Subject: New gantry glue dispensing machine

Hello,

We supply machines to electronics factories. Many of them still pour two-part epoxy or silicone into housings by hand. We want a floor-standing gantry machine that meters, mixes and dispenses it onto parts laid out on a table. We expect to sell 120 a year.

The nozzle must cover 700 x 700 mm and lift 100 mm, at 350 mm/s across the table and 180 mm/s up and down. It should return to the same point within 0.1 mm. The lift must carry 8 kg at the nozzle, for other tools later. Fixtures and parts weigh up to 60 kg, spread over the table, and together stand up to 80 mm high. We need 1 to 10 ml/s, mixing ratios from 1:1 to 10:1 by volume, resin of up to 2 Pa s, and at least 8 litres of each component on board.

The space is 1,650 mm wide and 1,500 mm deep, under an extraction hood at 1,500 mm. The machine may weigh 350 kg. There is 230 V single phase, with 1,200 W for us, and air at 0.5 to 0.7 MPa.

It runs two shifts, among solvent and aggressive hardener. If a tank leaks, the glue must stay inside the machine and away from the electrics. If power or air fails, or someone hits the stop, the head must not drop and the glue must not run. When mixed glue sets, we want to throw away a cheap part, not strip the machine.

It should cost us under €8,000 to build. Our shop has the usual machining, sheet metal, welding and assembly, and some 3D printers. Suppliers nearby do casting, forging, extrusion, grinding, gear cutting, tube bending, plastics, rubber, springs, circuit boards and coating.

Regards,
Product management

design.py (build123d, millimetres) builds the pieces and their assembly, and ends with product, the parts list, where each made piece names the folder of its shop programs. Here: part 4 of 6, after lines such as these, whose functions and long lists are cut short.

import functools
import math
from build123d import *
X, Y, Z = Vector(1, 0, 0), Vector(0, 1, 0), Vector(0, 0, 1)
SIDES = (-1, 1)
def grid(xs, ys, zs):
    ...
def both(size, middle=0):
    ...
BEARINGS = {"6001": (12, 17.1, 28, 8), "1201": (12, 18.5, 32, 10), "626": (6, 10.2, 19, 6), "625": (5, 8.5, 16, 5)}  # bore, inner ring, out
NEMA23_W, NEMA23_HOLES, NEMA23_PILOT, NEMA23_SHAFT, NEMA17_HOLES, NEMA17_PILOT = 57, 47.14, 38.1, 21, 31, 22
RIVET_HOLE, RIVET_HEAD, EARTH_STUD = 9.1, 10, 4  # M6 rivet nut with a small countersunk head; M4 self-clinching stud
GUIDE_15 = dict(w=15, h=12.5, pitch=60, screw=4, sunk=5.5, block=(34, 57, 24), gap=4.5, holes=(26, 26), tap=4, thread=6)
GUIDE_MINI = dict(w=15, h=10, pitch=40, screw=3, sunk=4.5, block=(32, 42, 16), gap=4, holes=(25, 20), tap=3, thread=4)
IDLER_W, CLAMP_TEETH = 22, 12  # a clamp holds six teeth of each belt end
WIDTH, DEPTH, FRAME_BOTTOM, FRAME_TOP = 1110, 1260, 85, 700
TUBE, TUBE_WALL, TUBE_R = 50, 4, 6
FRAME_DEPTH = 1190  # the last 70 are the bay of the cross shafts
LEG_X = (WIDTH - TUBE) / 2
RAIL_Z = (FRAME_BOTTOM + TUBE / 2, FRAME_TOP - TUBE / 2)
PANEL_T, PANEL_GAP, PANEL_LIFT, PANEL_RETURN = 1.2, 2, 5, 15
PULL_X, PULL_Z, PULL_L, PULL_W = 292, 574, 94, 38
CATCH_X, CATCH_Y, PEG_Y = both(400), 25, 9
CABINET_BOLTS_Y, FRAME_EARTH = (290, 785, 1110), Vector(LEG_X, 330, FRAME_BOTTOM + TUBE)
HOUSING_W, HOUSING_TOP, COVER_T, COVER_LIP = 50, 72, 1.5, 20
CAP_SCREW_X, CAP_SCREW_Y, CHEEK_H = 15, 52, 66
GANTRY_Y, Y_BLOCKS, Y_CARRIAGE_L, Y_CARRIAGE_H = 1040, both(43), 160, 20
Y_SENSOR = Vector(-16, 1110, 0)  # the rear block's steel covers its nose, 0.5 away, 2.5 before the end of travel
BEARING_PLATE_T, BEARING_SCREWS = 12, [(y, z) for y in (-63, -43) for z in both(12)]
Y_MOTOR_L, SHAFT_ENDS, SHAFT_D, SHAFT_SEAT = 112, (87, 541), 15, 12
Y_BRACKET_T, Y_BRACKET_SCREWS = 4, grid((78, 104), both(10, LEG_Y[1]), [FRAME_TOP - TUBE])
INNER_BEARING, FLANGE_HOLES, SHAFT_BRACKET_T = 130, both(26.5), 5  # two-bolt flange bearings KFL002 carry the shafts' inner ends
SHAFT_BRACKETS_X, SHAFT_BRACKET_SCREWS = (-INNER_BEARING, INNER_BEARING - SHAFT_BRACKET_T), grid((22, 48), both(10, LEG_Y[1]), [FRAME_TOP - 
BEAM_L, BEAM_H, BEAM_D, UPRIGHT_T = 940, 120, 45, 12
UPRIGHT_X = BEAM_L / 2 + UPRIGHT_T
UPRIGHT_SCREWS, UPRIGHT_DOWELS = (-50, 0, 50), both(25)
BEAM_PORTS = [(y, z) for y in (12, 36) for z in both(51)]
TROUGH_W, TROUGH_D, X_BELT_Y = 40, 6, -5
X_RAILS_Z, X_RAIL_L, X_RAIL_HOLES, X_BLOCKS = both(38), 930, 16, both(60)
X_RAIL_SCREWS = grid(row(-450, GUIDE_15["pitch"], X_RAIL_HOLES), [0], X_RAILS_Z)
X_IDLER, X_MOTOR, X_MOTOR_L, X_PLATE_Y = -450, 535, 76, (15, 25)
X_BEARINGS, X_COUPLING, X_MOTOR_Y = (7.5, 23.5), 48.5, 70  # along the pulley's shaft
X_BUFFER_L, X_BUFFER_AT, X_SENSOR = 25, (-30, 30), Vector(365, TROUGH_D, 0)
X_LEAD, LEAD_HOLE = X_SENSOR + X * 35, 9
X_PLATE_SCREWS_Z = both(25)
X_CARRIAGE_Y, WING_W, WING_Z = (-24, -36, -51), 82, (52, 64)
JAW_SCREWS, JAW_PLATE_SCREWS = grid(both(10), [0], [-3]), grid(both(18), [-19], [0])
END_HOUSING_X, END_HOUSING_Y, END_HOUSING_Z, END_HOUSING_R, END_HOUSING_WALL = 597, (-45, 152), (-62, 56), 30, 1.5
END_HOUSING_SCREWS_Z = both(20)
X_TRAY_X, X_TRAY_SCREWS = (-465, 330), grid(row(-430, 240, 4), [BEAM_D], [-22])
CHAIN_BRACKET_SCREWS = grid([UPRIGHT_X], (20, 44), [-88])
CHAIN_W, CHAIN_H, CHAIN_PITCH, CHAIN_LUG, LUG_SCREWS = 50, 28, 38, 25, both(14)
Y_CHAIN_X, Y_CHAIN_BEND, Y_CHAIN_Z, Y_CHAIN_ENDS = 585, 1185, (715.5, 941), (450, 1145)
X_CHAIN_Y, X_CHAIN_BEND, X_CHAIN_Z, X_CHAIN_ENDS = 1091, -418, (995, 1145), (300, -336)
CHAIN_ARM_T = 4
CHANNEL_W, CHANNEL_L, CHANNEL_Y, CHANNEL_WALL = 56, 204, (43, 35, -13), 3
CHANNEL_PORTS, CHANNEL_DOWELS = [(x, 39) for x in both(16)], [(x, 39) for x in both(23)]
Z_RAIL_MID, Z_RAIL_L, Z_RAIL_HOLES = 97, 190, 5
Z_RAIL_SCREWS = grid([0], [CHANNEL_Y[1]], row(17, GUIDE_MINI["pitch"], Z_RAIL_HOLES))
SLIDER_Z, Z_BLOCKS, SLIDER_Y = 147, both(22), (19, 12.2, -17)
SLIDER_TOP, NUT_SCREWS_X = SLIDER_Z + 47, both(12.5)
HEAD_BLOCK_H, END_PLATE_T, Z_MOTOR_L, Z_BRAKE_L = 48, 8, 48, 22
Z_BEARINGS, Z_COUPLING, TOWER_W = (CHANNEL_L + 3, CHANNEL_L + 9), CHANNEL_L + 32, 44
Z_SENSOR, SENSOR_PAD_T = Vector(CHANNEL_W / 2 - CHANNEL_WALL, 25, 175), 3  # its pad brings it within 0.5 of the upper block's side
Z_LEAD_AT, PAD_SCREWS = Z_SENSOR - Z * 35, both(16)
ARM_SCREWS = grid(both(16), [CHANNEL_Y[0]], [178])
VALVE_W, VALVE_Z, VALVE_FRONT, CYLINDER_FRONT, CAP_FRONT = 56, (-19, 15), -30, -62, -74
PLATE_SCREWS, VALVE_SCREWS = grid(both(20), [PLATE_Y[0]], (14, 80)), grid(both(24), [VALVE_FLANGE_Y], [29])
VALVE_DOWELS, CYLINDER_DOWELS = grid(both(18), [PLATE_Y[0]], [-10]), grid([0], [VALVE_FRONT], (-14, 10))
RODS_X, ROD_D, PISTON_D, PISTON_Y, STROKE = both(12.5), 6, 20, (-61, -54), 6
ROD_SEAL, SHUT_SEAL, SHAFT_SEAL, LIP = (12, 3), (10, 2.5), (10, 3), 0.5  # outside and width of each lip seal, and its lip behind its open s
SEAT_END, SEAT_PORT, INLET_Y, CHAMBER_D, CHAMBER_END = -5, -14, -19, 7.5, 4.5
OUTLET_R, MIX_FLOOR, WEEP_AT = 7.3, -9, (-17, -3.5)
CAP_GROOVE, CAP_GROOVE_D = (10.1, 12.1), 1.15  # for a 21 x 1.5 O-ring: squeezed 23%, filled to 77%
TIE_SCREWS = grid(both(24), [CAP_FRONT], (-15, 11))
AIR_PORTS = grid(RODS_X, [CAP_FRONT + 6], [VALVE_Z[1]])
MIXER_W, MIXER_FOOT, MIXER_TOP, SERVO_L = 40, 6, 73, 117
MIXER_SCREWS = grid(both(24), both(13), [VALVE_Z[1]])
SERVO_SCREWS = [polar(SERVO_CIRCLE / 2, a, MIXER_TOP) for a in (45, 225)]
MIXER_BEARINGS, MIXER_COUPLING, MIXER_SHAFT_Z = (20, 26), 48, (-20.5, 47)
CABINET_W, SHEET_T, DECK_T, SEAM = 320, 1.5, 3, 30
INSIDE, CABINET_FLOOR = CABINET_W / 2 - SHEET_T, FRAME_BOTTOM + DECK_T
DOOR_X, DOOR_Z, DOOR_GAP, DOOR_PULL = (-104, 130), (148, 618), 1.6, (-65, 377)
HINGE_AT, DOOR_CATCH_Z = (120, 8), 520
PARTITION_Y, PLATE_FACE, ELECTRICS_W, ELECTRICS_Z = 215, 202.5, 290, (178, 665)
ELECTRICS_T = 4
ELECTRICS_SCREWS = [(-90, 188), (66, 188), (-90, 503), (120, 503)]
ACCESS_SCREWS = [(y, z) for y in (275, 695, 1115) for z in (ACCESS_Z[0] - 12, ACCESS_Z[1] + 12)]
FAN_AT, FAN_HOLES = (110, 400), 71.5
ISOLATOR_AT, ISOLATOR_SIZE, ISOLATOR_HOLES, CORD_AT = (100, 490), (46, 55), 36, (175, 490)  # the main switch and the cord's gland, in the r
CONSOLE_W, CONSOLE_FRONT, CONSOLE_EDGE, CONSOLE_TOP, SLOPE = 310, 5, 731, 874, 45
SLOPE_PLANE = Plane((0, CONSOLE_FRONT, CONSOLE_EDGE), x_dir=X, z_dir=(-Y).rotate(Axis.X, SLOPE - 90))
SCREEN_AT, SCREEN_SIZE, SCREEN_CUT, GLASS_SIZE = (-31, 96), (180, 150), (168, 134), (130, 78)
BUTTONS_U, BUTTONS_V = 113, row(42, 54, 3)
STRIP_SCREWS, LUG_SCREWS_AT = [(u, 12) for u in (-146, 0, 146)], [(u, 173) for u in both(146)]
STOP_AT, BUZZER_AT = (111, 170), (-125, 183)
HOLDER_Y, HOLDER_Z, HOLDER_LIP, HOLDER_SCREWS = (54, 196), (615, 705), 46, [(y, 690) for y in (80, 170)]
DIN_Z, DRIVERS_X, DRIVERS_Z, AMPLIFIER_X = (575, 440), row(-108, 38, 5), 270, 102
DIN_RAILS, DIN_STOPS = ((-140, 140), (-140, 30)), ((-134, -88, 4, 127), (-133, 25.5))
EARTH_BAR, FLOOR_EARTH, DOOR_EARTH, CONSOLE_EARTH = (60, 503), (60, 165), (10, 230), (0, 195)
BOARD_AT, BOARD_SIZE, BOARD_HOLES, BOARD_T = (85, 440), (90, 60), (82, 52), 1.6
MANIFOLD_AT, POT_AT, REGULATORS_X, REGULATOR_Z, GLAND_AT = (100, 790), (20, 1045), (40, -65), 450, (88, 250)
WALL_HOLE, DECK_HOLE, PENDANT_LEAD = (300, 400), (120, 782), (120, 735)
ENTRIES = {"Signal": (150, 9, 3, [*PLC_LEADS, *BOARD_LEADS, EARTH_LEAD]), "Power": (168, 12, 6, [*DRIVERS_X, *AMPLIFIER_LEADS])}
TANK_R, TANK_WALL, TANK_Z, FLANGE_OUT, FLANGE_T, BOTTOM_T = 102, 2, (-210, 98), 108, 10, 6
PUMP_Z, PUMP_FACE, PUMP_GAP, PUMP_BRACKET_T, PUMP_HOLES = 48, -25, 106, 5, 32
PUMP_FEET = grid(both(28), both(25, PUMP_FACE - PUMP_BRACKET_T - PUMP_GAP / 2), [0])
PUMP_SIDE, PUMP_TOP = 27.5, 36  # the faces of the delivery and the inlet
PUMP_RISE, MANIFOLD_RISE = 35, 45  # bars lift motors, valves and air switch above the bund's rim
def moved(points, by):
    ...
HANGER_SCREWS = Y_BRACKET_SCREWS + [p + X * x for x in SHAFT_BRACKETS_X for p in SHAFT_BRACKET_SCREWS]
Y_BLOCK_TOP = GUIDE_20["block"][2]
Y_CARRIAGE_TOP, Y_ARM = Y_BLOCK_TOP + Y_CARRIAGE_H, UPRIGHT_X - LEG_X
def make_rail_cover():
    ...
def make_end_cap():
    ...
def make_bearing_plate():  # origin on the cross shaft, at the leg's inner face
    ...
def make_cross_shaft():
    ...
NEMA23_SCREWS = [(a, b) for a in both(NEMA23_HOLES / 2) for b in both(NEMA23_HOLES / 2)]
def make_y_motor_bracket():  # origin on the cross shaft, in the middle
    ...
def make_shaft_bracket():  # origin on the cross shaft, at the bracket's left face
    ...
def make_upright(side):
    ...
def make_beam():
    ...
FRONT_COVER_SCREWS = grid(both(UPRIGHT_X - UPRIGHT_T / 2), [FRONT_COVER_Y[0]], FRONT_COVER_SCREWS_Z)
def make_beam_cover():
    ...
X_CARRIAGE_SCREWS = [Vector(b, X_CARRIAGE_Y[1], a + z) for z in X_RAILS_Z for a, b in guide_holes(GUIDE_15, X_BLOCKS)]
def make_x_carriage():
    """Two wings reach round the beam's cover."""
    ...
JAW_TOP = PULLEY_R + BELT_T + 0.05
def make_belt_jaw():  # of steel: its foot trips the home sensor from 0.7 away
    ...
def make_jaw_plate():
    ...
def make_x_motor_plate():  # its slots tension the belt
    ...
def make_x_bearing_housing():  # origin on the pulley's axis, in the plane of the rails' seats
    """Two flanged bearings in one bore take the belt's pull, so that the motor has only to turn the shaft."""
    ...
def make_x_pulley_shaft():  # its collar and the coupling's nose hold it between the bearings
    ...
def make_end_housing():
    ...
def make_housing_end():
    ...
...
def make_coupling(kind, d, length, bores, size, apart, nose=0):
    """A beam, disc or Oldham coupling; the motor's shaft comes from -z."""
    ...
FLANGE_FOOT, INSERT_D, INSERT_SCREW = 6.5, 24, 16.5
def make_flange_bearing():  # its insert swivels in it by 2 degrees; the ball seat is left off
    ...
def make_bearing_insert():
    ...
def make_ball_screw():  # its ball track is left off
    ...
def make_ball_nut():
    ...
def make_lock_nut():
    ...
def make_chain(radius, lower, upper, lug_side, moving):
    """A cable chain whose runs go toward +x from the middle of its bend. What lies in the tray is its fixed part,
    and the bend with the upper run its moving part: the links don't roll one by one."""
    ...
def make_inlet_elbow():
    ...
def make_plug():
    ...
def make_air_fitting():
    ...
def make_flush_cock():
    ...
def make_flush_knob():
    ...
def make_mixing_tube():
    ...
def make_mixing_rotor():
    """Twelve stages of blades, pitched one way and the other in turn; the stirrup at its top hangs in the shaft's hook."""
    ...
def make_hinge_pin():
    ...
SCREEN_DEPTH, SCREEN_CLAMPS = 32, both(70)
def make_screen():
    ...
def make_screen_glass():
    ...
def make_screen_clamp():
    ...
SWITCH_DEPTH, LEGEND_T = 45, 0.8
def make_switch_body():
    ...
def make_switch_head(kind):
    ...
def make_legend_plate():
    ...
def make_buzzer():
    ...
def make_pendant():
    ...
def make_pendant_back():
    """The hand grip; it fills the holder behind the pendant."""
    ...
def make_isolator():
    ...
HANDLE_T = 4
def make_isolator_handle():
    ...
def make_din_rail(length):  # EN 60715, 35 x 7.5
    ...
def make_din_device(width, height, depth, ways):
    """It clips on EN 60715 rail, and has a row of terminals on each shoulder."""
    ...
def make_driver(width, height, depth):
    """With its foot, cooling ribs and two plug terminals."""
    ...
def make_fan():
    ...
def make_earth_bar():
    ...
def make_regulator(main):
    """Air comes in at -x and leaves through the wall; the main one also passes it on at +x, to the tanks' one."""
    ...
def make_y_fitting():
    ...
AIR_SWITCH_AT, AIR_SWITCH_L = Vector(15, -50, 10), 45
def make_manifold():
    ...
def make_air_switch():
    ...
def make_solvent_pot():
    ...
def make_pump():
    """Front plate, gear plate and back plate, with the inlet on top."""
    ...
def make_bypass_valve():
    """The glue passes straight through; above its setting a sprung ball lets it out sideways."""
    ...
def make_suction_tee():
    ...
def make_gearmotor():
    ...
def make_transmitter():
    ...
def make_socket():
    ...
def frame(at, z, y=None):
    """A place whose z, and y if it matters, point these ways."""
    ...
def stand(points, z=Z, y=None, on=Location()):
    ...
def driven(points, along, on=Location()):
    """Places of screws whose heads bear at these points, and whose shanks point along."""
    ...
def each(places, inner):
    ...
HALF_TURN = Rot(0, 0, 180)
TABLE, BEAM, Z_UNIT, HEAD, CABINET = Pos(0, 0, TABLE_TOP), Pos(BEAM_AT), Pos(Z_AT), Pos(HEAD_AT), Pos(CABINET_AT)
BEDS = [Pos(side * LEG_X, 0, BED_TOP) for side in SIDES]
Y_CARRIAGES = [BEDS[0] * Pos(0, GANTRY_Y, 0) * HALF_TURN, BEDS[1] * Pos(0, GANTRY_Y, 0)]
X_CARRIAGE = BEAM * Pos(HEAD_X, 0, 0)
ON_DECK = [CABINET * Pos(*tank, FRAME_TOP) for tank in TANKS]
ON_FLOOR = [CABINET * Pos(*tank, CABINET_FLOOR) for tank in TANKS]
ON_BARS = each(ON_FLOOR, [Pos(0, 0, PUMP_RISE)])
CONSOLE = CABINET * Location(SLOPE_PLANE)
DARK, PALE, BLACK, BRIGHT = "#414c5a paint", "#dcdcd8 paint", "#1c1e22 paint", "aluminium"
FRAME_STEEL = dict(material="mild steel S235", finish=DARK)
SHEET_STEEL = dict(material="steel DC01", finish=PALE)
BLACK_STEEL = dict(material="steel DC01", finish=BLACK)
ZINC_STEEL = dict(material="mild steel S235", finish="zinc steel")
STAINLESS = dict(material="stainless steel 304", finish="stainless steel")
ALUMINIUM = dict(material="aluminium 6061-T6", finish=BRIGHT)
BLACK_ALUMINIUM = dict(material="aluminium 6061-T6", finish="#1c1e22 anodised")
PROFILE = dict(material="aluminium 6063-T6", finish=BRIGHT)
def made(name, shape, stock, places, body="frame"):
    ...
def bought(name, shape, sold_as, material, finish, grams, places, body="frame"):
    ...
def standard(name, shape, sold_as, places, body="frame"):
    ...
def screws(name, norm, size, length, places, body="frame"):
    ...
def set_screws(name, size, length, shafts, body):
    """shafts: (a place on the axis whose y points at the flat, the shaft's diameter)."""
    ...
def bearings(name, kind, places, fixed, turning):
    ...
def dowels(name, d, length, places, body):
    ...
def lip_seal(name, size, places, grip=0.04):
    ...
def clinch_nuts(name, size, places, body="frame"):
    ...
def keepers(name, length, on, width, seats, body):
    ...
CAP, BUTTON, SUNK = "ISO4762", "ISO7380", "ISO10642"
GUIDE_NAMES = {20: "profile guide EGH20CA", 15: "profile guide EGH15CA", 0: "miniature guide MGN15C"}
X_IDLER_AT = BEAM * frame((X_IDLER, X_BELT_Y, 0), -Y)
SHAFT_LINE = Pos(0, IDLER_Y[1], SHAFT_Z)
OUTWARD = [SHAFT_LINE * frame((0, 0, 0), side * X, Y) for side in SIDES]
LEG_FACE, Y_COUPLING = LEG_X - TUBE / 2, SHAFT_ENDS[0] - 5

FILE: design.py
BEARING_PLATES = [SHAFT_LINE * Pos(-LEG_FACE, 0, 0) * Rot(0, 180, 0), SHAFT_LINE * Pos(LEG_FACE, 0, 0)]
made("Bearing plate", make_bearing_plate, ALUMINIUM, BEARING_PLATES)
screws("Bearing plate screw", CAP, 6, 25, each(BEARING_PLATES, driven([(-BEARING_PLATE_T, y, z) for y, z in BEARING_SCREWS], X)))
# Each cross shaft runs in two self-aligning bearings of its own, and an Oldham coupling takes up its offset to the motor.
bore, ring, outside, width = BEARINGS["1201"]
for word, sizes, body in (("outer", (ring + 0.1, outside), "frame"), ("inner", (bore, ring), "Y shaft")):
    bought(f"Shaft bearing {word} ring", (make_ring, *sizes, width), "self-aligning ball bearing 1201, 12 x 32 x 10", "steel", "steel", 0, each(OUTWARD, [Pos(0, 0, LEG_FACE - width)]), body)
made("Shaft bracket", make_shaft_bracket, ZINC_STEEL, [SHAFT_LINE * Pos(x, 0, 0) for x in SHAFT_BRACKETS_X])
FLANGE_BEARINGS, FLANGE_BEARING = each(OUTWARD, [Pos(0, 0, INNER_BEARING)]), "self-aligning flange bearing KFL002, bore 15"
bought("Flange bearing", make_flange_bearing, FLANGE_BEARING, "zinc", "zinc steel", 60, FLANGE_BEARINGS)
bought("Bearing insert", make_bearing_insert, FLANGE_BEARING, "steel", "steel", 0, FLANGE_BEARINGS, "Y shaft")
screws("Flange screw", CAP, 6, 12, each(FLANGE_BEARINGS, driven(grid(FLANGE_HOLES, [0], [FLANGE_FOOT]), -Z)))
screws("Insert set screw", "ISO4026", 4, 4, each(FLANGE_BEARINGS, [frame((0, SHAFT_D / 2 + 4, INSERT_SCREW), Y)]), "Y shaft")
made("Cross shaft", make_cross_shaft, dict(material="steel C45", finish="blackened steel"), each(OUTWARD, [Pos(0, 0, SHAFT_ENDS[0])]), "Y shaft")
Y_PULLEYS = each(OUTWARD, [Pos(0, 0, LEG_X) * Rot(0, 180, 0)])
bought("Y pulley", (make_pulley, SHAFT_SEAT), "timing pulley HTD 5M, 20 teeth, bore 12", "aluminium", BRIGHT, 0, Y_PULLEYS, "Y shaft")
Y_COUPLINGS = each(OUTWARD, [Pos(0, 0, Y_COUPLING)])
bought("Y coupling", (make_coupling, "Oldham", 32, 36, (8, SHAFT_SEAT), 4, 11.5), "Oldham coupling 32 x 36, bores 8 and 12, 4.5 N m, for 2.5 of offset and 3 degrees", "aluminium", BRIGHT, 0, Y_COUPLINGS, "Y shaft")
set_screws("Y shaft set screw", 4, 6, [(at, SHAFT_SEAT) for at in each(Y_COUPLINGS, [Pos(0, 0, 11.5)]) + each(Y_PULLEYS, [Pos(0, 0, HUB_SCREW)])], "Y shaft")
set_screws("Y motor set screw", 4, 8, [(at, 8) for at in each(Y_COUPLINGS, [Pos(0, 0, -11.5)])], "Y shaft")
made("Y motor bracket", make_y_motor_bracket, ZINC_STEEL, [SHAFT_LINE])
screws("Y bracket screw", CAP, 6, 16, driven(moved(Y_BRACKET_SCREWS, -Z * Y_BRACKET_T), Z))
screws("Shaft bracket screw", CAP, 6, 16, driven(moved(HANGER_SCREWS[len(Y_BRACKET_SCREWS):], -Z * SHAFT_BRACKET_T), Z))
Y_MOTOR_AT = OUTWARD[1] * Pos(0, 0, Y_MOTOR_L / 2)
Y_MOTOR = "stepper motor NEMA 23 x 112, double shaft, 3 N m, 4.2 A"
bought("Y motor", (make_nema23, Y_MOTOR_L), Y_MOTOR, "steel", BLACK, 1500, [Y_MOTOR_AT])
bought("Y rotor", (make_motor_shaft, 8, Y_MOTOR_L, NEMA23_SHAFT, NEMA23_SHAFT), Y_MOTOR, "steel", "steel", 0, [Y_MOTOR_AT], "Y shaft")
screws("Y motor screw", CAP, 4, 10, driven([(a, b, Y_BRACKET_T) for a, b in NEMA23_SCREWS], -Z, Y_MOTOR_AT))
bought("Y belt", make_y_belt, "timing belt HTD 5M, 15 wide, glass cords", "rubber", "black rubber", 170, BEDS)
COVERS = [BEDS[0] * Pos(0, DEPTH / 2, 0) * HALF_TURN, BEDS[1] * Pos(0, DEPTH / 2, 0)]
CAPS = each(BEDS, [Location(), Pos(0, DEPTH, 0) * HALF_TURN])
made("End cap", make_end_cap, dict(material="ABS", finish="#dcdcd8 plastic"), CAPS)
made("Rail cover", make_rail_cover, SHEET_STEEL, COVERS)
screws("Rail cover screw", BUTTON, 3, 12, each(CAPS, driven(grid(both(CAP_SCREW_X), [CAP_SCREW_Y], [HOUSING_TOP]), -Z)))

# ---- Gantry and X axis
made("Left upright", (make_upright, -1), ALUMINIUM, [BEAM], "gantry")
made("Right upright", (make_upright, 1), ALUMINIUM, [BEAM], "gantry")
FOOT_Z = Y_BLOCK_TOP + Y_CARRIAGE_H / 2
dowels("Upright dowel", 5, 16, each(Y_CARRIAGES, stand(grid([Y_ARM - 8], UPRIGHT_DOWELS, [FOOT_Z]), X)), "gantry")
screws("Upright screw", CAP, 6, 20, each(Y_CARRIAGES, driven(grid([Y_ARM - UPRIGHT_T + 6.5], UPRIGHT_SCREWS, [FOOT_Z]), X)), "gantry")
made("Beam", make_beam, PROFILE, [BEAM], "gantry")
screws("Beam screw", CAP, 6, 20, [at for side in SIDES for at in driven([(side * (UPRIGHT_X - 6.5), y, z) for y, z in BEAM_PORTS], -side * X, BEAM)], "gantry")
bought("X rail", (make_rail, 15, X_RAIL_L, X_RAIL_HOLES), GUIDE_NAMES[15], "steel", "steel", 1160, stand(grid([0], [0], X_RAILS_Z), -Y, X, BEAM), "gantry")
screws("X rail screw", CAP, 4, 12, driven(moved(X_RAIL_SCREWS, -Y * (GUIDE_15["h"] - GUIDE_15["sunk"])), Y, BEAM), "gantry")
bought("X block", (make_ball_block, 15), GUIDE_NAMES[15], "steel", "steel", 150, [at for side, x in zip(SIDES, X_BLOCKS) for at in stand(grid([x], [0], X_RAILS_Z), -Y, side * X, X_CARRIAGE)], "carriage")
bought("X buffer", (make_buffer, X_BUFFER_L), f"rubber buffer 15 x {X_BUFFER_L}, M4", "rubber", "black rubber", 8, [BEAM * frame((side * BEAM_L / 2, *X_BUFFER_AT), -side * X) for side in SIDES], "gantry")
screws("X idler screw", CAP, 6, 30, [X_IDLER_AT * Pos(0, 0, IDLER_W / 2)], "gantry")
made("X motor plate", make_x_motor_plate, ALUMINIUM, [BEAM], "gantry")
screws("Motor plate screw", CAP, 5, 16, driven(grid([BEAM_L / 2 + 5.5], [sum(X_PLATE_Y) / 2], X_PLATE_SCREWS_Z), X, BEAM), "gantry")
X_AXLE = BEAM * frame((X_MOTOR, 0, 0), Y, Z)
X_PULLEY_AT, X_COUPLING_AT, X_MOTOR_AT = (BEAM * frame((X_MOTOR, y, 0), -Y, Z) for y in (X_BELT_Y, X_COUPLING, X_MOTOR_Y))
made("X bearing housing", make_x_bearing_housing, ALUMINIUM, [X_AXLE], "gantry")
bore, ring, outside, width = BEARINGS["6001"]
for word, shape, body in (("outer", (make_flanged_ring, ring + 0.1, outside, width), "gantry"), ("inner", (make_ring, bore, ring, width), "X shaft")):
    bought(f"X bearing {word} ring", shape, "flanged ball bearing F6001, 12 x 28 x 8", "steel", "steel", 0, [X_AXLE * Pos(0, 0, X_BEARINGS[0]), X_AXLE * frame((0, 0, X_BEARINGS[1] + width), -Z)], body)
made("X pulley shaft", make_x_pulley_shaft, dict(material="steel C45", finish="blackened steel"), [X_AXLE], "X shaft")
bought("X coupling", (make_coupling, "disc", 26, 30, (8, SHAFT_SEAT), 4, 9, 2), "disc coupling 26 x 30, bores 8 and 12, 3 N m", "aluminium", BRIGHT, 0, [X_COUPLING_AT], "X shaft")
X_STEPPER = "stepper motor NEMA 23 x 76, 2 N m, 3 A"
bought("X motor", (make_nema23, X_MOTOR_L), X_STEPPER, "steel", BLACK, 1030, [X_MOTOR_AT], "gantry")
bought("X rotor", (make_motor_shaft, 8, X_MOTOR_L, NEMA23_SHAFT), X_STEPPER, "steel", "steel", 0, [X_MOTOR_AT], "X shaft")
screws("X motor screw", CAP, 4, 60, driven([(a, b, X_PLATE_Y[0]) for a, b in NEMA23_SCREWS], Z, X_AXLE), "gantry")
bought("X pulley", (make_pulley, SHAFT_SEAT), "timing pulley HTD 5M, 20 teeth, bore 12", "aluminium", BRIGHT, 0, [X_PULLEY_AT], "X shaft")
set_screws("X set screw", 4, 8, [(X_COUPLING_AT * Pos(0, 0, -9), 8)], "X shaft")
set_screws("X shaft set screw", 4, 6, [(X_COUPLING_AT * Pos(0, 0, 9), SHAFT_SEAT), (X_PULLEY_AT * Pos(0, 0, HUB_SCREW), SHAFT_SEAT)], "X shaft")
bought("X belt", make_x_belt, "timing belt HTD 5M, 15 wide, glass cords", "rubber", "black rubber", 130, [BEAM], "gantry")
made("X carriage", make_x_carriage, ALUMINIUM, [X_CARRIAGE], "carriage")
screws("X carriage screw", CAP, 4, 12, driven(moved(X_CARRIAGE_SCREWS, Y * 4.5), Y, X_CARRIAGE), "carriage")
made("Belt jaw", make_belt_jaw, ZINC_STEEL, [X_CARRIAGE], "carriage")
screws("Jaw screw", CAP, 4, 16, driven(moved(JAW_SCREWS, Y * (X_CARRIAGE_Y[1] + 4.5)), Y, X_CARRIAGE), "carriage")
made("Jaw plate", make_jaw_plate, ZINC_STEEL, [X_CARRIAGE], "carriage")
screws("Jaw plate screw", BUTTON, 4, 10, driven(moved(JAW_PLATE_SCREWS, Z * (JAW_TOP + 2.5)), -Z, X_CARRIAGE), "carriage")
made("Beam cover", make_beam_cover, PROFILE, [BEAM], "gantry")
screws("Beam cover screw", SUNK, 3, 10, driven(FRONT_COVER_SCREWS, Y, BEAM), "gantry")
made("End housing", make_end_housing, SHEET_STEEL, [BEAM], "gantry")
made("Housing end", make_housing_end, SHEET_STEEL, [BEAM * Pos(0, y, 0) for y in (END_HOUSING_Y[0], END_HOUSING_Y[1] - END_HOUSING_WALL)], "gantry")
screws("Housing screw", BUTTON, 4, 10, driven(grid([END_HOUSING_X], [sum(X_PLATE_Y) / 2], END_HOUSING_SCREWS_Z), -X, BEAM), "gantry")
SENSORS = [BEDS[1] * Pos(Y_SENSOR), BEAM * frame(X_SENSOR, -Y, -X), Z_UNIT * frame(Z_SENSOR - X * SENSOR_PAD_T, -X, Z)]
bought("Home sensor", make_sensor, "flat inductive sensor 25 x 8 x 5.5, range 1.5, 24 V NPN", "ABS", "#d8b020 plastic", 5, SENSORS, ["frame", "gantry", "carriage"])
made("Sensor pad", make_sensor_pad, ZINC_STEEL, [SENSORS[2] * Pos(0, 0, -SENSOR_PAD_T)], "carriage")
screws("Sensor screw", CAP, 3, 8, each(SENSORS[:2], [Pos(0, 0, 2.5)]), ["frame", "gantry"])
screws("Z sensor screw", CAP, 3, 6, each(SENSORS[2:], [Pos(0, 0, 2.5)]), "carriage")
screws("Pad screw", SUNK, 3, 6, driven([Z_SENSOR + Vector(CHANNEL_WALL, 0, z) for z in PAD_SCREWS], -X, Z_UNIT), "carriage")

# ---- Cable chains
made("X tray", make_x_tray, BLACK_STEEL, [BEAM], "gantry")
screws("X tray screw", BUTTON, 4, 8, driven(moved(X_TRAY_SCREWS, Y * 2), -Y, BEAM), "gantry")
clinch_nuts("Tray nut", 4, stand([X_CHAIN_FOOT + Y * a - Z * 2 for a in LUG_SCREWS], -Z), "gantry")
made("Chain bracket", make_chain_bracket, dict(FRAME_STEEL, finish=BLACK), [BEAM], "gantry")
screws("Chain bracket screw", CAP, 5, 12, driven(moved(CHAIN_BRACKET_SCREWS, X * CHAIN_ARM_T), -X, BEAM), "gantry")
made("Chain arm", make_chain_arm, dict(FRAME_STEEL, finish=BLACK), [Z_UNIT], "carriage")
screws("Chain arm screw", CAP, 4, 12, driven(moved(ARM_SCREWS, Y * CHAIN_ARM_T), -Y, Z_UNIT), "carriage")
Y_CHAIN_R, X_CHAIN_R = (Y_CHAIN_Z[1] - Y_CHAIN_Z[0]) / 2, (X_CHAIN_Z[1] - X_CHAIN_Z[0]) / 2
for axis, sizes, at, bodies in (
        ("Y", (Y_CHAIN_R, *(Y_CHAIN_BEND - y for y in Y_CHAIN_ENDS), 1), Pos(Y_CHAIN_X, Y_CHAIN_BEND, sum(Y_CHAIN_Z) / 2) * Rot(0, 0, -90), ("frame", "gantry")),
        ("X", (X_CHAIN_R, *(x - X_CHAIN_BEND for x in X_CHAIN_ENDS), -1), Pos(X_CHAIN_BEND, X_CHAIN_Y, sum(X_CHAIN_Z) / 2), ("gantry", "carriage"))):
    for moving, word in enumerate(("run", "bend")):
        bought(f"{axis} chain {word}", (make_chain, *sizes, moving), f"cable chain 22 x 42, R{sizes[0] // 25 * 25:.0f}, with tie-down ends", "PA6", "#1c1e22 plastic", 0, [at], bodies[moving])
screws("Y chain screw", BUTTON, 4, 10, driven([Y_CHAIN_FOOT + X * a + Z * 3 for a in LUG_SCREWS], -Z))
screws("Chain screw", BUTTON, 4, 8, driven([Y_CHAIN_HAND + X * a - Z * 3 for a in LUG_SCREWS], Z) + driven([end + Y * a + Z * 3 for end in (X_CHAIN_FOOT, X_CHAIN_HAND) for a in LUG_SCREWS], -Z),
       ["gantry"] * 4 + ["carriage"] * 2)

# ---- Z unit
made("Z channel", make_z_channel, dict(PROFILE, finish=BLACK_ALUMINIUM["finish"]), [Z_UNIT], "carriage")
screws("Wing screw", SUNK, 5, 20, driven(WING_SCREWS, Y, Z_UNIT), "carriage")
dowels("Channel dowel", 3, 12, [Z_UNIT * frame((x, y, z - 6 * side), side * Z) for side, z in zip(SIDES, (0, CHANNEL_L)) for x, y in CHANNEL_DOWELS], "carriage")
bought("Z rail", (make_rail, 0, Z_RAIL_L, Z_RAIL_HOLES), GUIDE_NAMES[0], "steel", "steel", 200, stand([(0, CHANNEL_Y[1], Z_RAIL_MID)], -Y, Z, Z_UNIT), "carriage")
screws("Z rail screw", CAP, 3, 12, driven(moved(Z_RAIL_SCREWS, -Y * (GUIDE_MINI["h"] - GUIDE_MINI["sunk"])), Y, Z_UNIT), "carriage")
bought("Z block", (make_ball_block, 0), GUIDE_NAMES[0], "steel", "steel", 60, stand(grid([0], [CHANNEL_Y[1]], [SLIDER_Z + z for z in Z_BLOCKS]), -Y, Z, Z_UNIT), "head")
made("Z slider", make_z_slider, ALUMINIUM, [Z_UNIT], "head")
screws("Slider screw", CAP, 3, 10, driven(SLIDER_SCREWS, Y, Z_UNIT), "head")
BALL_SCREW = "ball screw 8 x 10 with flanged nut, ends machined"
bought("Ball screw", make_ball_screw, BALL_SCREW, "steel", "steel", 0, [Z_UNIT], "Z screw")
bought("Ball nut", make_ball_nut, BALL_SCREW, "steel", "steel", 0, [Z_UNIT * Pos(0, 0, SLIDER_TOP)], "head")
screws("Ball nut screw", CAP, 3, 12, driven(grid(NUT_SCREWS_X, [0], [SLIDER_TOP + 4]), -Z, Z_UNIT), "head")
made("Z head block", make_z_head_block, BLACK_ALUMINIUM, [Z_UNIT], "carriage")
screws("Head block screw", CAP, 4, 20, driven([(x, y, CHANNEL_L + 12) for x, y in CHANNEL_PORTS], -Z, Z_UNIT), "carriage")
bearings("Z fixed bearing", "626", stand(grid([0], [0], Z_BEARINGS), on=Z_UNIT), "carriage", "Z screw")
keepers("Z keeper screw", 14, Z_UNIT, TOWER_W, Z_BEARINGS, "carriage")
bought("Bearing nut", make_lock_nut, "bearing lock nut M6", "steel", "blackened steel", 0, [Z_UNIT * Pos(0, 0, Z_BEARINGS[1] + BEARINGS["626"][3])], "Z screw")
made("Z end plate", make_z_end_plate, BLACK_ALUMINIUM, [Z_UNIT], "carriage")
screws("End plate screw", BUTTON, 4, 16, driven([(x, y, -END_PLATE_T) for x, y in CHANNEL_PORTS], Z, Z_UNIT), "carriage")
bearings("Z support bearing", "625", [Z_UNIT * Pos(0, 0, -BEARINGS["625"][3])], "carriage", "Z screw")
standard("Z buffer", (make_ring, 0, 8, -2), "FOOT 8x2", stand(grid(both(20), [0], [0]), -Z, on=Z_UNIT), "carriage")
Z_COUPLING_AT, Z_MOTOR_AT = Z_UNIT * frame((0, 0, Z_COUPLING), -Z, Y), Z_UNIT * frame((0, 0, Z_MOTOR_Z), -Z, Y)
bought("Z coupling", (make_coupling, "beam", 18, 22, (5, 5), 3, 6), "beam coupling 18 x 22, bores 5", "aluminium", BRIGHT, 0, [Z_COUPLING_AT], "Z screw")
set_screws("Z set screw", 3, 6, [(Z_COUPLING_AT * Pos(0, 0, z), 5) for z in both(6)], "Z screw")
Z_STEPPER = "stepper motor NEMA 17 x 48, 0.55 N m, 2 A, with spring brake 24 V 4 W, 0.5 N m"
bought("Z motor", (make_nema17, 0, Z_MOTOR_L), Z_STEPPER, "steel", BLACK, 360, [Z_MOTOR_AT], "carriage")
bought("Z brake", (make_nema17, Z_MOTOR_L, Z_MOTOR_L + Z_BRAKE_L - 6), Z_STEPPER, "steel", BLACK, 130, [Z_MOTOR_AT], "carriage")
bought("Z brake lid", make_brake_lid, Z_STEPPER, "aluminium", BRIGHT, 20, [Z_MOTOR_AT], "carriage")
bought("Z rotor", (make_motor_shaft, 5, Z_MOTOR_L + 14, 15.5), Z_STEPPER, "steel", "steel", 0, [Z_MOTOR_AT], "Z screw")
screws("Z motor screw", CAP, 3, 75, driven(moved(NEMA17_SCREWS, Z * (Z_MOTOR_L + Z_BRAKE_L - 3)), -Z, Z_UNIT), "carriage")

# ---- Mixing head
ROD_BODIES = ["rod A", "rod B"]
VALVE_AXES = stand(grid(RODS_X, [0], [0]), Y, Z, HEAD)
made("Head plate", make_head_plate, ALUMINIUM, [HEAD], "head")
screws("Head plate screw", SUNK, 4, 16, driven(PLATE_SCREWS, Y, HEAD), "head")
made("Valve body", make_valve_body, BLACK_ALUMINIUM, [HEAD], "head")
screws("Valve screw", CAP, 4, 16, driven(VALVE_SCREWS, Y, HEAD), "head")
dowels("Valve dowel", 4, 12, stand(moved(VALVE_DOWELS, Y * 7), -Y, on=HEAD), "head")
bought("Passage plug", make_plug, "sealing plug M4 x 6", "stainless steel 304", "stainless steel", 0, [HEAD * frame(at, side * X) for side, at in zip(SIDES, PASSAGE_PLUGS)], "head")
lip_seal("Shut-off seal", SHUT_SEAL, each(VALVE_AXES, [frame((0, 0, SHUT_HEEL), -Z)]))
made("Valve seat", make_valve_seat, dict(material="PTFE", finish="white plastic"), VALVE_AXES, "head")
lip_seal("Rod seal", ROD_SEAL, each(VALVE_AXES, [Pos(0, 0, VALVE_FRONT)]))
dowels("Cylinder dowel", 3, 10, stand(moved(CYLINDER_DOWELS, Y * 5), -Y, on=HEAD), "head")
made("Cylinder block", make_cylinder_block, BLACK_ALUMINIUM, [HEAD], "head")
made("Valve spring", make_valve_spring, dict(material="spring steel", finish="blackened steel"), each(VALVE_AXES, [Pos(0, 0, PISTON_Y[1])]), "head")
made("Valve rod", make_valve_rod, STAINLESS, VALVE_AXES, ROD_BODIES)
standard("Piston seal", (make_o_ring, 16, 2), "ORING 16x2", each(VALVE_AXES, [Pos(0, 0, sum(RING_GROOVE) / 2)]), ROD_BODIES)
standard("Cap seal", (make_o_ring, 21, 1.5), "ORING 21x1.5", each(VALVE_AXES, [Pos(0, 0, CYLINDER_FRONT - CAP_GROOVE_D / 2)]), "head")
made("Cylinder cap", make_cylinder_cap, BLACK_ALUMINIUM, [HEAD], "head")
screws("Tie screw", CAP, 3, 45, driven(moved(TIE_SCREWS, Y * 3.5), Y, HEAD), "head")
screws("Suck-back screw", "ISO4026", 5, 25, driven(grid(RODS_X, [PISTON_Y[0] - 25], [0]), Y, HEAD), "head")
standard("Sealing washer", (make_ring, 5.3, 10, 1), "NYLON M5", stand(grid(RODS_X, [CAP_FRONT], [0]), -Y, on=HEAD), "head")
standard("Suck-back nut", (make_nut, 5, 8, 2.5), "ISO4035 M5", stand(grid(RODS_X, [CAP_FRONT - 1], [0]), -Y, on=HEAD), "head")
bought("Air fitting", make_air_fitting, "push-in fitting M5, tube 4", "PBT-GF30", "white plastic", 4, stand(AIR_PORTS, on=HEAD), "head")
ELBOWS = [HEAD * frame((side * VALVE_W / 2, INLET_Y, 0), side * X, Z) for side in SIDES]
bought("Inlet elbow", make_inlet_elbow, "hose elbow G1/8 with ferrule", "brass", "brass", 0, ELBOWS, "head")
FLUSH_AT = HEAD * frame((VALVE_W / 2, OUTLET_R, 0), X, Z)
bought("Flush cock", make_flush_cock, "needle valve M5 with check, tube 4", "stainless steel 304", "chrome", 0, [FLUSH_AT], "head")
bought("Flush knob", make_flush_knob, "needle valve M5 with check, tube 4", "ABS", "black plastic", 0, [FLUSH_AT], "head")
lip_seal("Shaft seal", SHAFT_SEAL, [HEAD * frame((0, 0, SHAFT_HEEL), -Z)], grip=0.1)
made("Mixer housing", make_mixer_housing, BLACK_ALUMINIUM, [HEAD], "head")
screws("Mixer housing screw", CAP, 3, 12, driven(moved(MIXER_SCREWS, Z * MIXER_FOOT), -Z, HEAD), "head")
bearings("Mixer bearing", "626", stand(grid([0], [0], MIXER_BEARINGS), on=HEAD), "head", "mixer")
keepers("Mixer keeper screw", 12, HEAD, MIXER_W, MIXER_BEARINGS, "head")
made("Mixer shaft", make_mixer_shaft, STAINLESS, [HEAD], "mixer")
MIXER_COUPLING_AT, SERVO_AT = HEAD * frame((0, 0, MIXER_COUPLING), -Z, Y), HEAD * frame((0, 0, MIXER_TOP), -Z, Y)
bought("Mixer coupling", (make_coupling, "beam", 20, 24, (8, 6), 3, 6, 4), "beam coupling 20 x 24, bores 8 and 6", "aluminium", BRIGHT, 0, [MIXER_COUPLING_AT], "mixer")

set_screws("Mixer set screw", 3, 6, [(MIXER_COUPLING_AT * Pos(0, 0, z), d) for z, d in zip(both(6), (8, 6))], "mixer")
SERVO = "AC servo motor 40 mm, 100 W, 0.32 N m, 3000 rpm, with encoder"
bought("Mixer motor", (make_servo, 0, SERVO_L - 32), SERVO, "aluminium", BLACK, 380, [SERVO_AT], "head")
bought("Mixer encoder", (make_servo, SERVO_L - 32, SERVO_L), SERVO, "PA6", "#1c1e22 plastic", 60, [SERVO_AT], "head")
bought("Mixer rotor", (make_motor_shaft, 8, SERVO_L - 10, 25), SERVO, "steel", "steel", 0, [SERVO_AT], "mixer")
screws("Servo screw", CAP, 4, 12, driven(moved(SERVO_SCREWS, Z * 5), -Z, HEAD), "head")
bought("Mixing tube", make_mixing_tube, "dynamic mixing tube 9 x 12 stages", "PP", "clear", 0, [HEAD], "head")
bought("Mixing blades", make_mixing_rotor, "hook-on rotor for a dynamic mixing tube, 12 stages", "acetal (POM)", "#2a8fa8 plastic", 0, [HEAD], "mixer")
made("Tube nut", make_tube_nut, BLACK_ALUMINIUM, [HEAD], "head")

# ---- Cabinet and console
for name, shape in (("Front shell", make_front_shell), ("Rear shell", make_rear_shell), ("Cabinet floor", make_cabinet_floor), ("Deck", make_deck), ("Partition", make_partition),
                    ("Console box", make_console_box), ("Console strip", make_console_strip)):
    made(name, shape, SHEET_STEEL, [CABINET])
made("Console lug", make_console_lug, SHEET_STEEL, [CONSOLE * Pos(u, v, -SHEET_T) for u, v in LUG_SCREWS_AT])
screws("Cabinet bolt", CAP, 6, 16, driven(grid([-INSIDE], CABINET_BOLTS_Y, RAIL_Z), -X, CABINET))
HINGES = [CABINET * frame((HINGE_AT[0], 0, z), side * Z, Y) for side, z in zip(SIDES, DOOR_Z)]
DOOR_CATCH = Vector(DOOR_X[0], 0, DOOR_CATCH_Z)
made("Door block", make_door_block, dict(FRAME_STEEL, finish=PALE), HINGES + [CABINET * frame(DOOR_CATCH, -X, Y)])
DOOR = CABINET * frame(DOOR_MID, Y, -Z)
made("Door", make_door, SHEET_STEEL, [DOOR], "door")
HINGE_PINS = each(HINGES, [frame((0, HINGE_AT[1], 0), -Z)])
standard("Hinge washer", (make_ring, 6.4, 12, DOOR_GAP), "NYLON M6", HINGE_PINS[:1])  # under the door; over it the gap is free
bought("Hinge pin", make_hinge_pin, "shoulder screw 6 x 4, M5", "steel", "zinc steel", 0, HINGE_PINS)
CATCHES = stand(grid(CATCH_X, [0], [FRAME_TOP - TUBE]), -Z, Y) + [CABINET * frame(DOOR_CATCH, X, Y)]
bought("Magnet catch", make_catch, "magnet catch 20 N", "ABS", "black plastic", 25, CATCHES)
screws("Catch screw", CAP, 4, 25, each(CATCHES, [Pos(0, CATCH_Y, 18)]))
PULLS = stand(grid(both(PULL_X), [0], [PULL_Z]), Y, -Z) + [CABINET * frame((DOOR_PULL[0], 0, DOOR_PULL[1]), Y, X)]
PULL = "recessed pull 94 x 38, snap-in"
bought("Pull", make_pull, PULL, "aluminium", BRIGHT, 0, PULLS, ["frame", "frame", "door"])
bought("Pull end", make_pull_end, PULL, "ABS", "#33363b plastic", 0, each(PULLS, [Location(), HALF_TURN]), ["frame"] * 4 + ["door"] * 2)
made("Access panel", make_access_panel, SHEET_STEEL, [CABINET * Pos(CABINET_W / 2, 0, 0)])
clinch_nuts("Clinch nut", 4, stand([(INSIDE, y, z) for y, z in ACCESS_SCREWS + HOLDER_SCREWS], -X, on=CABINET))
for name, size, points in (("Pump foot nut", 6, PUMP_FOOT_SCREWS), ("Floor nut", 5, MANIFOLD_SCREWS + POT_SCREWS), ("Tank nut", 6, TANK_SCREWS), ("Deck nut", 4, TRAY_SCREWS + Y_LUG_SCREWS)):
    clinch_nuts(name, size, stand(moved(points, -Z * DECK_T), -Z, on=CABINET))
clinch_nuts("Console nut", 3, stand(on_slope(STRIP_SCREWS, -2 * SHEET_T), -SLOPE_PLANE.z_dir, on=CABINET))
screws("Access screw", BUTTON, 4, 8, driven([(CABINET_W / 2 + PANEL_T, y, z) for y, z in ACCESS_SCREWS], -X, CABINET))
made("Y tray", make_y_tray, dict(material="galvanised steel DX51D", finish="zinc steel"), [CABINET])
screws("Y tray screw", BUTTON, 4, 8, driven(moved(TRAY_SCREWS, Z * SHEET_T), -Z, CABINET))
made("Console plate", make_console_plate, STAINLESS, [CABINET])
screws("Console screw", BUTTON, 3, 6, driven(on_slope(STRIP_SCREWS + LUG_SCREWS_AT), -SLOPE_PLANE.z_dir, CABINET))
SCREEN, TOUCHSCREEN = CONSOLE * Pos(*SCREEN_AT, 0), "touchscreen 7 inch, 24 V 5 W"
bought("Touchscreen", make_screen, TOUCHSCREEN, "ABS", "#4a4e5a plastic", 600, [SCREEN])
bought("Screen glass", make_screen_glass, TOUCHSCREEN, "glass", "#343c44 plastic", 0, [SCREEN])
bought("Screen clamp", make_screen_clamp, "panel clamp for a touchscreen", "steel", "zinc steel", 0, [SCREEN, SCREEN * HALF_TURN])
screws("Screen screw", CAP, 4, 10, driven(grid(SCREEN_CLAMPS, [0], [-SCREEN_DEPTH - 3]), Z, SCREEN))
BUTTONS = [CONSOLE * Pos(BUTTONS_U, v, 0) for v in BUTTONS_V]
STOP, BUZZER = (CABINET * Pos(*at, CONSOLE_TOP) for at in (STOP_AT, BUZZER_AT))
SWITCHES = [("Start", "button", "push button 22 mm, two make contacts, 24 V 3 A, green", "#149a4e plastic"), ("Pause", "button", "push button 22 mm, 24 V 3 A, red", "#d8261c plastic"),
            ("Mode", "selector", "selector switch 22 mm, 24 V 3 A", "black plastic"), ("Stop", "stop", "emergency stop switch 22 mm, two break contacts, 24 V 3 A", "#e03424 plastic")]
for (name, kind, sold_as, colour), at in zip(SWITCHES, each(BUTTONS, [Pos(0, 0, LEGEND_T)]) + [STOP]):
    bought(f"{name} switch", make_switch_body, sold_as, "zinc", "chrome", 45, [at])
    bought(f"{name} button", (make_switch_head, kind), sold_as, "PC", colour, 0, [at])
bought("Legend plate", make_legend_plate, "legend plate for 22 mm switches", "ABS", "black plastic", 0, BUTTONS)
bought("Buzzer", make_buzzer, "panel buzzer 22 mm, 24 V 20 mA", "ABS", "black plastic", 30, [BUZZER])
bought("Switch nut", (make_ring_nut, 22, 26), "ring nut M22 x 1.5", "PA6", "black plastic", 0, each(BUTTONS + [STOP, BUZZER], [Pos(0, 0, -SHEET_T - 5)]))
made("Pendant holder", make_pendant_holder, BLACK_STEEL, [CABINET])
screws("Holder screw", BUTTON, 4, 8, driven([(CABINET_W / 2 + SHEET_T, y, z) for y, z in HOLDER_SCREWS], -X, CABINET))
bought("Teach pendant", make_pendant, "teach pendant, 24 V 2 W", "ABS", "#c9c8b8 plastic", 280, [CABINET])
bought("Pendant back", make_pendant_back, "teach pendant, 24 V 2 W", "ABS", "#1c1e22 plastic", 40, [CABINET])

# ---- Electrics
made("Electrical plate", make_electrical_plate, dict(ALUMINIUM, material="aluminium 5052-H32"), [CABINET])
standard("Plate standoff", (make_ring, 4, 7.1, 10), "STANDOFF M4x10", stand([(x, PARTITION_Y + SHEET_T, z) for x, z in ELECTRICS_SCREWS], -Y, on=CABINET))
screws("Plate screw", CAP, 4, 10, driven([(x, PLATE_FACE, z) for x, z in ELECTRICS_SCREWS], Y, CABINET))
for name, z, (left, right) in zip(("Upper DIN rail", "Lower DIN rail"), DIN_Z, DIN_RAILS):
    bought(name, (make_din_rail, right - left), f"DIN rail 35 x 7.5 x {right - left}", "steel", "zinc steel", 0, [CABINET * Pos((left + right) / 2, PLATE_FACE, z)])
screws("DIN rail screw", BUTTON, 4, 6, driven(moved(DIN_SCREWS, -Y), Y, CABINET))
DEVICES = {  # rail, x, width, height, depth, terminals, what it is, finish, grams
    "Logic supply": (0, -111, 40, 90, 100, 4, "power supply 230 V to 24 V 2.5 A, 60 W, IP20", "#3a5c9a plastic", 330),
    "Motor supply": (0, -42, 86, 125, 120, 7, "power supply 230 V to 48 V 10 A, 480 W, IP20", BRIGHT, 1500),
    "Contactor": (0, 29.5, 45, 77, 80, 4, "contactor 230 V 18 A with mirror contact, coil 24 V, IP20", "#55585e plastic", 340),
    "Terminal strip": (0, 70, 36, 50, 42, 6, "fused terminal strip 48 V, five ways of 5 A", "grey plastic", 90),
    "Breaker": (0, 106, 36, 85, 70, 2, "earth-leakage breaker, two poles, 230 V 10 A, 30 mA, IP20", "white plastic", 220),
    "PLC": (1, -65, 130, 90, 80, 14, "PLC 24 V 10 W, six pulse outputs, two analogue inputs", "#d5d2c4 plastic", 650),
    "Safety relay": (1, 11.25, 22.5, 99, 80, 3, "safety relay 24 V 2 W, two channels, monitored reset, three make contacts of 6 A and one break contact", "#e0c020 plastic", 180)}
for name, (rail, x, *sizes, sold_as, finish, grams) in DEVICES.items():
    bought(name, (make_din_device, *sizes), sold_as, "aluminium" if finish == BRIGHT else "PC V0", finish, grams, [CABINET * Pos(x, PLATE_FACE, DIN_Z[rail])])
bought("End bracket", (make_din_device, 6, 46, 26, 1), "snap-on end bracket for DIN rail, 6 wide", "PA6", "grey plastic", 0, [CABINET * Pos(x, PLATE_FACE, z) for z, xs in zip(DIN_Z, DIN_STOPS) for x in xs])
DRIVER_SIZE, AMPLIFIER_SIZE = (34, 118, 76), (44, 150, 112)
bought("Stepper driver", (make_driver, *DRIVER_SIZE), "stepper driver 48 V 5.6 A", "aluminium", BLACK, 280, [CABINET * Pos(x, PLATE_FACE, DRIVERS_Z) for x in DRIVERS_X])
bought("Servo amplifier", (make_driver, *AMPLIFIER_SIZE), "servo amplifier 230 V 100 W", "aluminium", "#55585e plastic", 800, [CABINET * Pos(AMPLIFIER_X, PLATE_FACE, DRIVERS_Z)])
screws("Driver screw", CAP, 4, 8, driven(moved(DRIVER_SCREWS, -Y * 3), Y, CABINET))
EARTH_BAR_AT = CABINET * Pos(EARTH_BAR[0], PLATE_FACE, EARTH_BAR[1])
bought("Earth bar", make_earth_bar, "earth bar, eight ways", "brass", "brass", 0, [EARTH_BAR_AT])
screws("Earth bar screw", CAP, 4, 14, driven(moved(EARTH_SCREWS, -Y * 9), Y, CABINET))
EARTH_STUDS, EARTH_BODIES = [CABINET * Pos(*FLOOR_EARTH, FRAME_BOTTOM), DOOR * frame(DOOR_STUD, -X), CABINET * frame((*CONSOLE_EARTH, CONSOLE_TOP), -Z)], ["frame", "door", "frame"]
EARTH_TAGS = [at * Pos(0, 0, t) for at, t in zip(EARTH_STUDS, (DECK_T, PANEL_T, SHEET_T))] + [Pos(FRAME_EARTH)]
standard("Earth stud", (make_ring, 0, EARTH_STUD, 10), "STUD M4x10", EARTH_STUDS, EARTH_BODIES)
standard("Earth washer", (make_ring, 4.3, 9, 0.8), "ISO7089 M4", EARTH_TAGS, EARTH_BODIES + ["frame"])
standard("Earth nut", (make_nut, 4, 7, 3.2), "ISO4032 M4", each(EARTH_TAGS[:3], [Pos(0, 0, 0.8)]), EARTH_BODIES)
screws("Earth screw", CAP, 4, 6, [EARTH_TAGS[3] * Pos(0, 0, 0.8)])
standard("Board standoff", (make_ring, 3, 4.2, 10), "STANDOFF M3x10", stand(moved(BOARD_SCREWS, Y * ELECTRICS_T), -Y, on=CABINET))
made("Output board", make_io_board, dict(material="FR4", finish="#1f6b3a plastic"), [CABINET * frame((BOARD_AT[0], PLATE_FACE - 6, BOARD_AT[1]), -Y, Z)])
screws("Board screw", CAP, 3, 6, driven(moved(BOARD_SCREWS, -Y * (6 + BOARD_T)), Y, CABINET))
# The fan blows inward, and so keeps vapour out of the electrics.
bought("Fan", make_fan, "fan 80 x 25, 24 V 2 W", "PBT-GF30", "black plastic", 80, [CABINET * frame((INSIDE, *FAN_AT), -X, Z)])
screws("Fan screw", BUTTON, 4, 12, driven([(CABINET_W / 2, y, z) for y, z in FAN_SCREWS], -X, CABINET))
MAIN_SWITCH, MAIN_HANDLE = stand([(x, *ISOLATOR_AT) for x in (INSIDE, CABINET_W / 2)], X, Z, CABINET)
bought("Main switch", make_isolator, "switch-disconnector, two poles, 230 V 20 A, with terminal covers, IP20", "PA6", "grey plastic", 110, [MAIN_SWITCH])
bought("Main switch handle", make_isolator_handle, "padlockable handle 48 x 48 for a switch-disconnector", "PC", "#e03424 plastic", 35, [MAIN_HANDLE])
screws("Main switch screw", BUTTON, 4, 12, driven([(CABINET_W / 2 + HANDLE_T, y, z) for y, z in ISOLATOR_SCREWS], -X, CABINET))
# for the valves' exhaust, the pendant's lead and the mains cord
GLANDS = stand([(GLAND_AT[0], FRAME_DEPTH, GLAND_AT[1]), (PENDANT_LEAD[0], PARTITION_Y, PENDANT_LEAD[1])], Y, on=CABINET) + stand([(CABINET_W / 2, *CORD_AT)], X, on=CABINET)
standard("Gland", make_gland, "GLAND M16", GLANDS)
bought("Gland nut", (make_ring_nut, 16, 21), "lock nut M16 x 1.5", "PA6", "grey plastic", 0, each(GLANDS, [Pos(0, 0, -SHEET_T - 5)]))
bought("Wall grommet", (make_grommet, 25, 19, SHEET_T), "grommet 25 x 1.5", "rubber", "black rubber", 0, stand([(-CABINET_W / 2, *WALL_HOLE)], X, on=CABINET))
bought("Deck grommet", (make_grommet, 25, 19, DECK_T), "grommet 25 x 3", "rubber", "black rubber", 0, stand([(*DECK_HOLE, FRAME_TOP - DECK_T)], on=CABINET))
bought("Riser trim", (make_edge_trim, RISER_SIZE, DECK_T), "edge trim for 3 mm sheet", "rubber", "black rubber", 0, [CABINET * Pos(*RISER_AT, FRAME_TOP - DECK_T)])
for name, (level, hole, lead, places) in ENTRIES.items():
    bought(f"{name} grommet", (make_grommet, hole, lead, SHEET_T), f"sealing grommet {hole} x 1.5, bore {lead}", "rubber EPDM", "black rubber", 0, stand(grid(places, [PARTITION_Y], [level]), Y, on=CABINET))
bought("Channel grommet", (make_grommet, LEAD_HOLE, 5.5, CHANNEL_WALL), "grommet 9 x 3", "rubber", "black rubber", 0, stand([Z_LEAD_AT], X, on=Z_UNIT), "carriage")
for name, y, wall in (("Trough grommet", TROUGH_D, 6), ("Beam grommet", BEAM_D - 4, 4)):
    bought(name, (make_grommet, LEAD_HOLE, 5.5, wall), f"grommet 9 x {wall}", "rubber", "black rubber", 0, stand([(X_LEAD.X, y, 0)], Y, on=BEAM), "gantry")

# ---- Air and pumps
REGULATORS = stand(grid(REGULATORS_X, [FRAME_DEPTH], [REGULATOR_Z]), Y, Z, CABINET)
bought("Air regulator", (make_regulator, True), "filter regulator G1/4 with gauge, 0.05 to 0.85 MPa", "aluminium", "#55585e paint", 320, REGULATORS[:1])
# Set to 0.1 MPa it feeds the pumps; turned down to nought it vents both tanks for filling.
bought("Tank regulator", (make_regulator, False), "relieving regulator G1/4 with dryer and gauge, 0 to 0.15 MPa", "aluminium", "#55585e paint", 320, REGULATORS[1:])
Y_FITTING = REGULATORS[1] * frame((0, 0, -14), -Z, Y)
bought("Y fitting", make_y_fitting, "push-in Y fitting G1/8, tubes 8", "PBT-GF30", "black plastic", 15, [Y_FITTING])
screws("Regulator screw", CAP, 4, 8, driven(moved(REGULATOR_SCREWS, -Y * SHEET_T), Y, CABINET))
MANIFOLD = CABINET * Pos(*MANIFOLD_AT, CABINET_FLOOR + MANIFOLD_RISE)
made("Valve bar", (make_stand_bar, 40, 12, MANIFOLD_RISE, 5, (0,)), ZINC_STEEL, [CABINET * Pos(p) for p in MANIFOLD_SCREWS])
bought("Solenoid valves", make_manifold, "three 3/2 solenoid valves on a manifold with a common exhaust, 24 V 3 W each", "aluminium", BRIGHT, 520, [MANIFOLD])
AIR_SWITCH = MANIFOLD * frame(AIR_SWITCH_AT, -Y)
bought("Air switch", make_air_switch, "pressure switch G1/8, set to 0.45 MPa, 24 V", "brass", "chrome", 40, [AIR_SWITCH])
screws("Manifold screw", CAP, 5, 70, driven(moved(MANIFOLD_SCREWS, Z * (MANIFOLD_RISE + 20)), -Z, CABINET))
bought("Solvent pot", make_solvent_pot, "pressure pot 2 l with dip tube and relief valve, 0.8 MPa", "stainless steel 304", "stainless steel", 0, [CABINET * Pos(*POT_AT, CABINET_FLOOR)])
screws("Pot screw", CAP, 5, 8, driven(moved(POT_SCREWS, Z * 3), -Z, CABINET))
PUMP_BODIES = ["pump A", "pump B"]
PUMPS, GEARMOTORS = (each(ON_BARS, [frame((0, y, PUMP_Z), way, Z)]) for y, way in zip(PUMP_LEGS, (-Y, Y)))
PUMP_COUPLINGS = each(GEARMOTORS, [Pos(0, 0, PUMP_BRACKET_T + PUMP_GAP / 2)])
made("Pump bar", (make_stand_bar, 76, 15, PUMP_RISE, 6, both(28)), ZINC_STEEL, each(ON_FLOOR, [Pos(0, p.Y, 0) for p in PUMP_FEET[:2]]))
made("Pump bracket", make_pump_bracket, ZINC_STEEL, ON_BARS)
screws("Pump foot screw", CAP, 6, 50, each(ON_BARS, driven(moved(PUMP_FEET, Z * PUMP_BRACKET_T), -Z)))
PUMP, GEARMOTOR = "metering gear pump, stainless; 12 cc for resin, 6 cc for hardener", "stepper motor NEMA 23 x 76, 2 N m, 3 A, with planetary gearbox 5:1"
bought("Gear pump", make_pump, PUMP, "stainless steel 304", "stainless steel", 1500, PUMPS)
bought("Pump shaft", (make_motor_shaft, 12, 39, 47), PUMP, "steel", "steel", 0, PUMPS, PUMP_BODIES)
bought("Pump motor", make_gearmotor, GEARMOTOR, "steel", BLACK, 1800, GEARMOTORS)
bought("Pump motor shaft", (make_motor_shaft, 12, 39, 47), GEARMOTOR, "steel", "steel", 0, GEARMOTORS, PUMP_BODIES)
screws("Pump screw", CAP, 5, 14, each(PUMPS + GEARMOTORS, driven([(a, b, -8) for a, b in PUMP_SCREWS], Z)))
# Pump and motor hang on the two legs of a bent bracket, and an Oldham coupling takes up their offset.
bought("Pump coupling", (make_coupling, "Oldham", 40, 50, (12, 12), 6, 17), "Oldham coupling 40 x 50, bores 12, 9 N m, for 3 of offset and 3 degrees", "aluminium", BRIGHT, 0, PUMP_COUPLINGS, PUMP_BODIES)
set_screws("Pump set screw", 6, 8, [(at * Pos(0, 0, z), 12) for at in PUMP_COUPLINGS for z in both(17)], ["pump A"] * 2 + ["pump B"] * 2)
bought("Pressure sensor", make_transmitter, "pressure transmitter G1/4, 4 MPa, 24 V, 4 to 20 mA", "stainless steel 304", "stainless steel", 70, each(PUMPS, [frame((PUMP_SIDE, 0, PUMP_FACE), X)]))
# Against a shut valve or a cured tube the glue goes round, back to the pump's inlet; 2 MPa takes 3.8 N m on the resin pump.
BYPASSES, TEES = each(PUMPS, [frame((-PUMP_SIDE, 0, PUMP_FACE), -X, Y)]), each(PUMPS, [frame((0, PUMP_TOP, PUMP_FACE), Y, -X)])
bought("Bypass valve", make_bypass_valve, "in-line relief valve G1/4 with return and hose tails, PTFE seals, set to 2 MPa", "stainless steel 304", "stainless steel", 0, BYPASSES)
bought("Suction tee", make_suction_tee, "hose tee G1/2, tails 19 and 8", "stainless steel 304", "stainless steel", 0, TEES)

# ---- Tanks
made("Tank shell", make_tank_shell, STAINLESS, ON_DECK)
made("Tank flange", make_tank_flange, STAINLESS, each(ON_DECK, [Pos(0, 0, TANK_Z[1])]))
made("Tank bottom", make_tank_bottom, STAINLESS, ON_DECK)
bought("Tank socket", make_socket, "weld-on half coupling DIN 2986 Rp1/2", "stainless steel 304", "stainless steel", 0, each(ON_DECK, stand(TANK_PORTS, -Z)))
made("Tank collar", make_tank_collar, STAINLESS, ON_DECK)
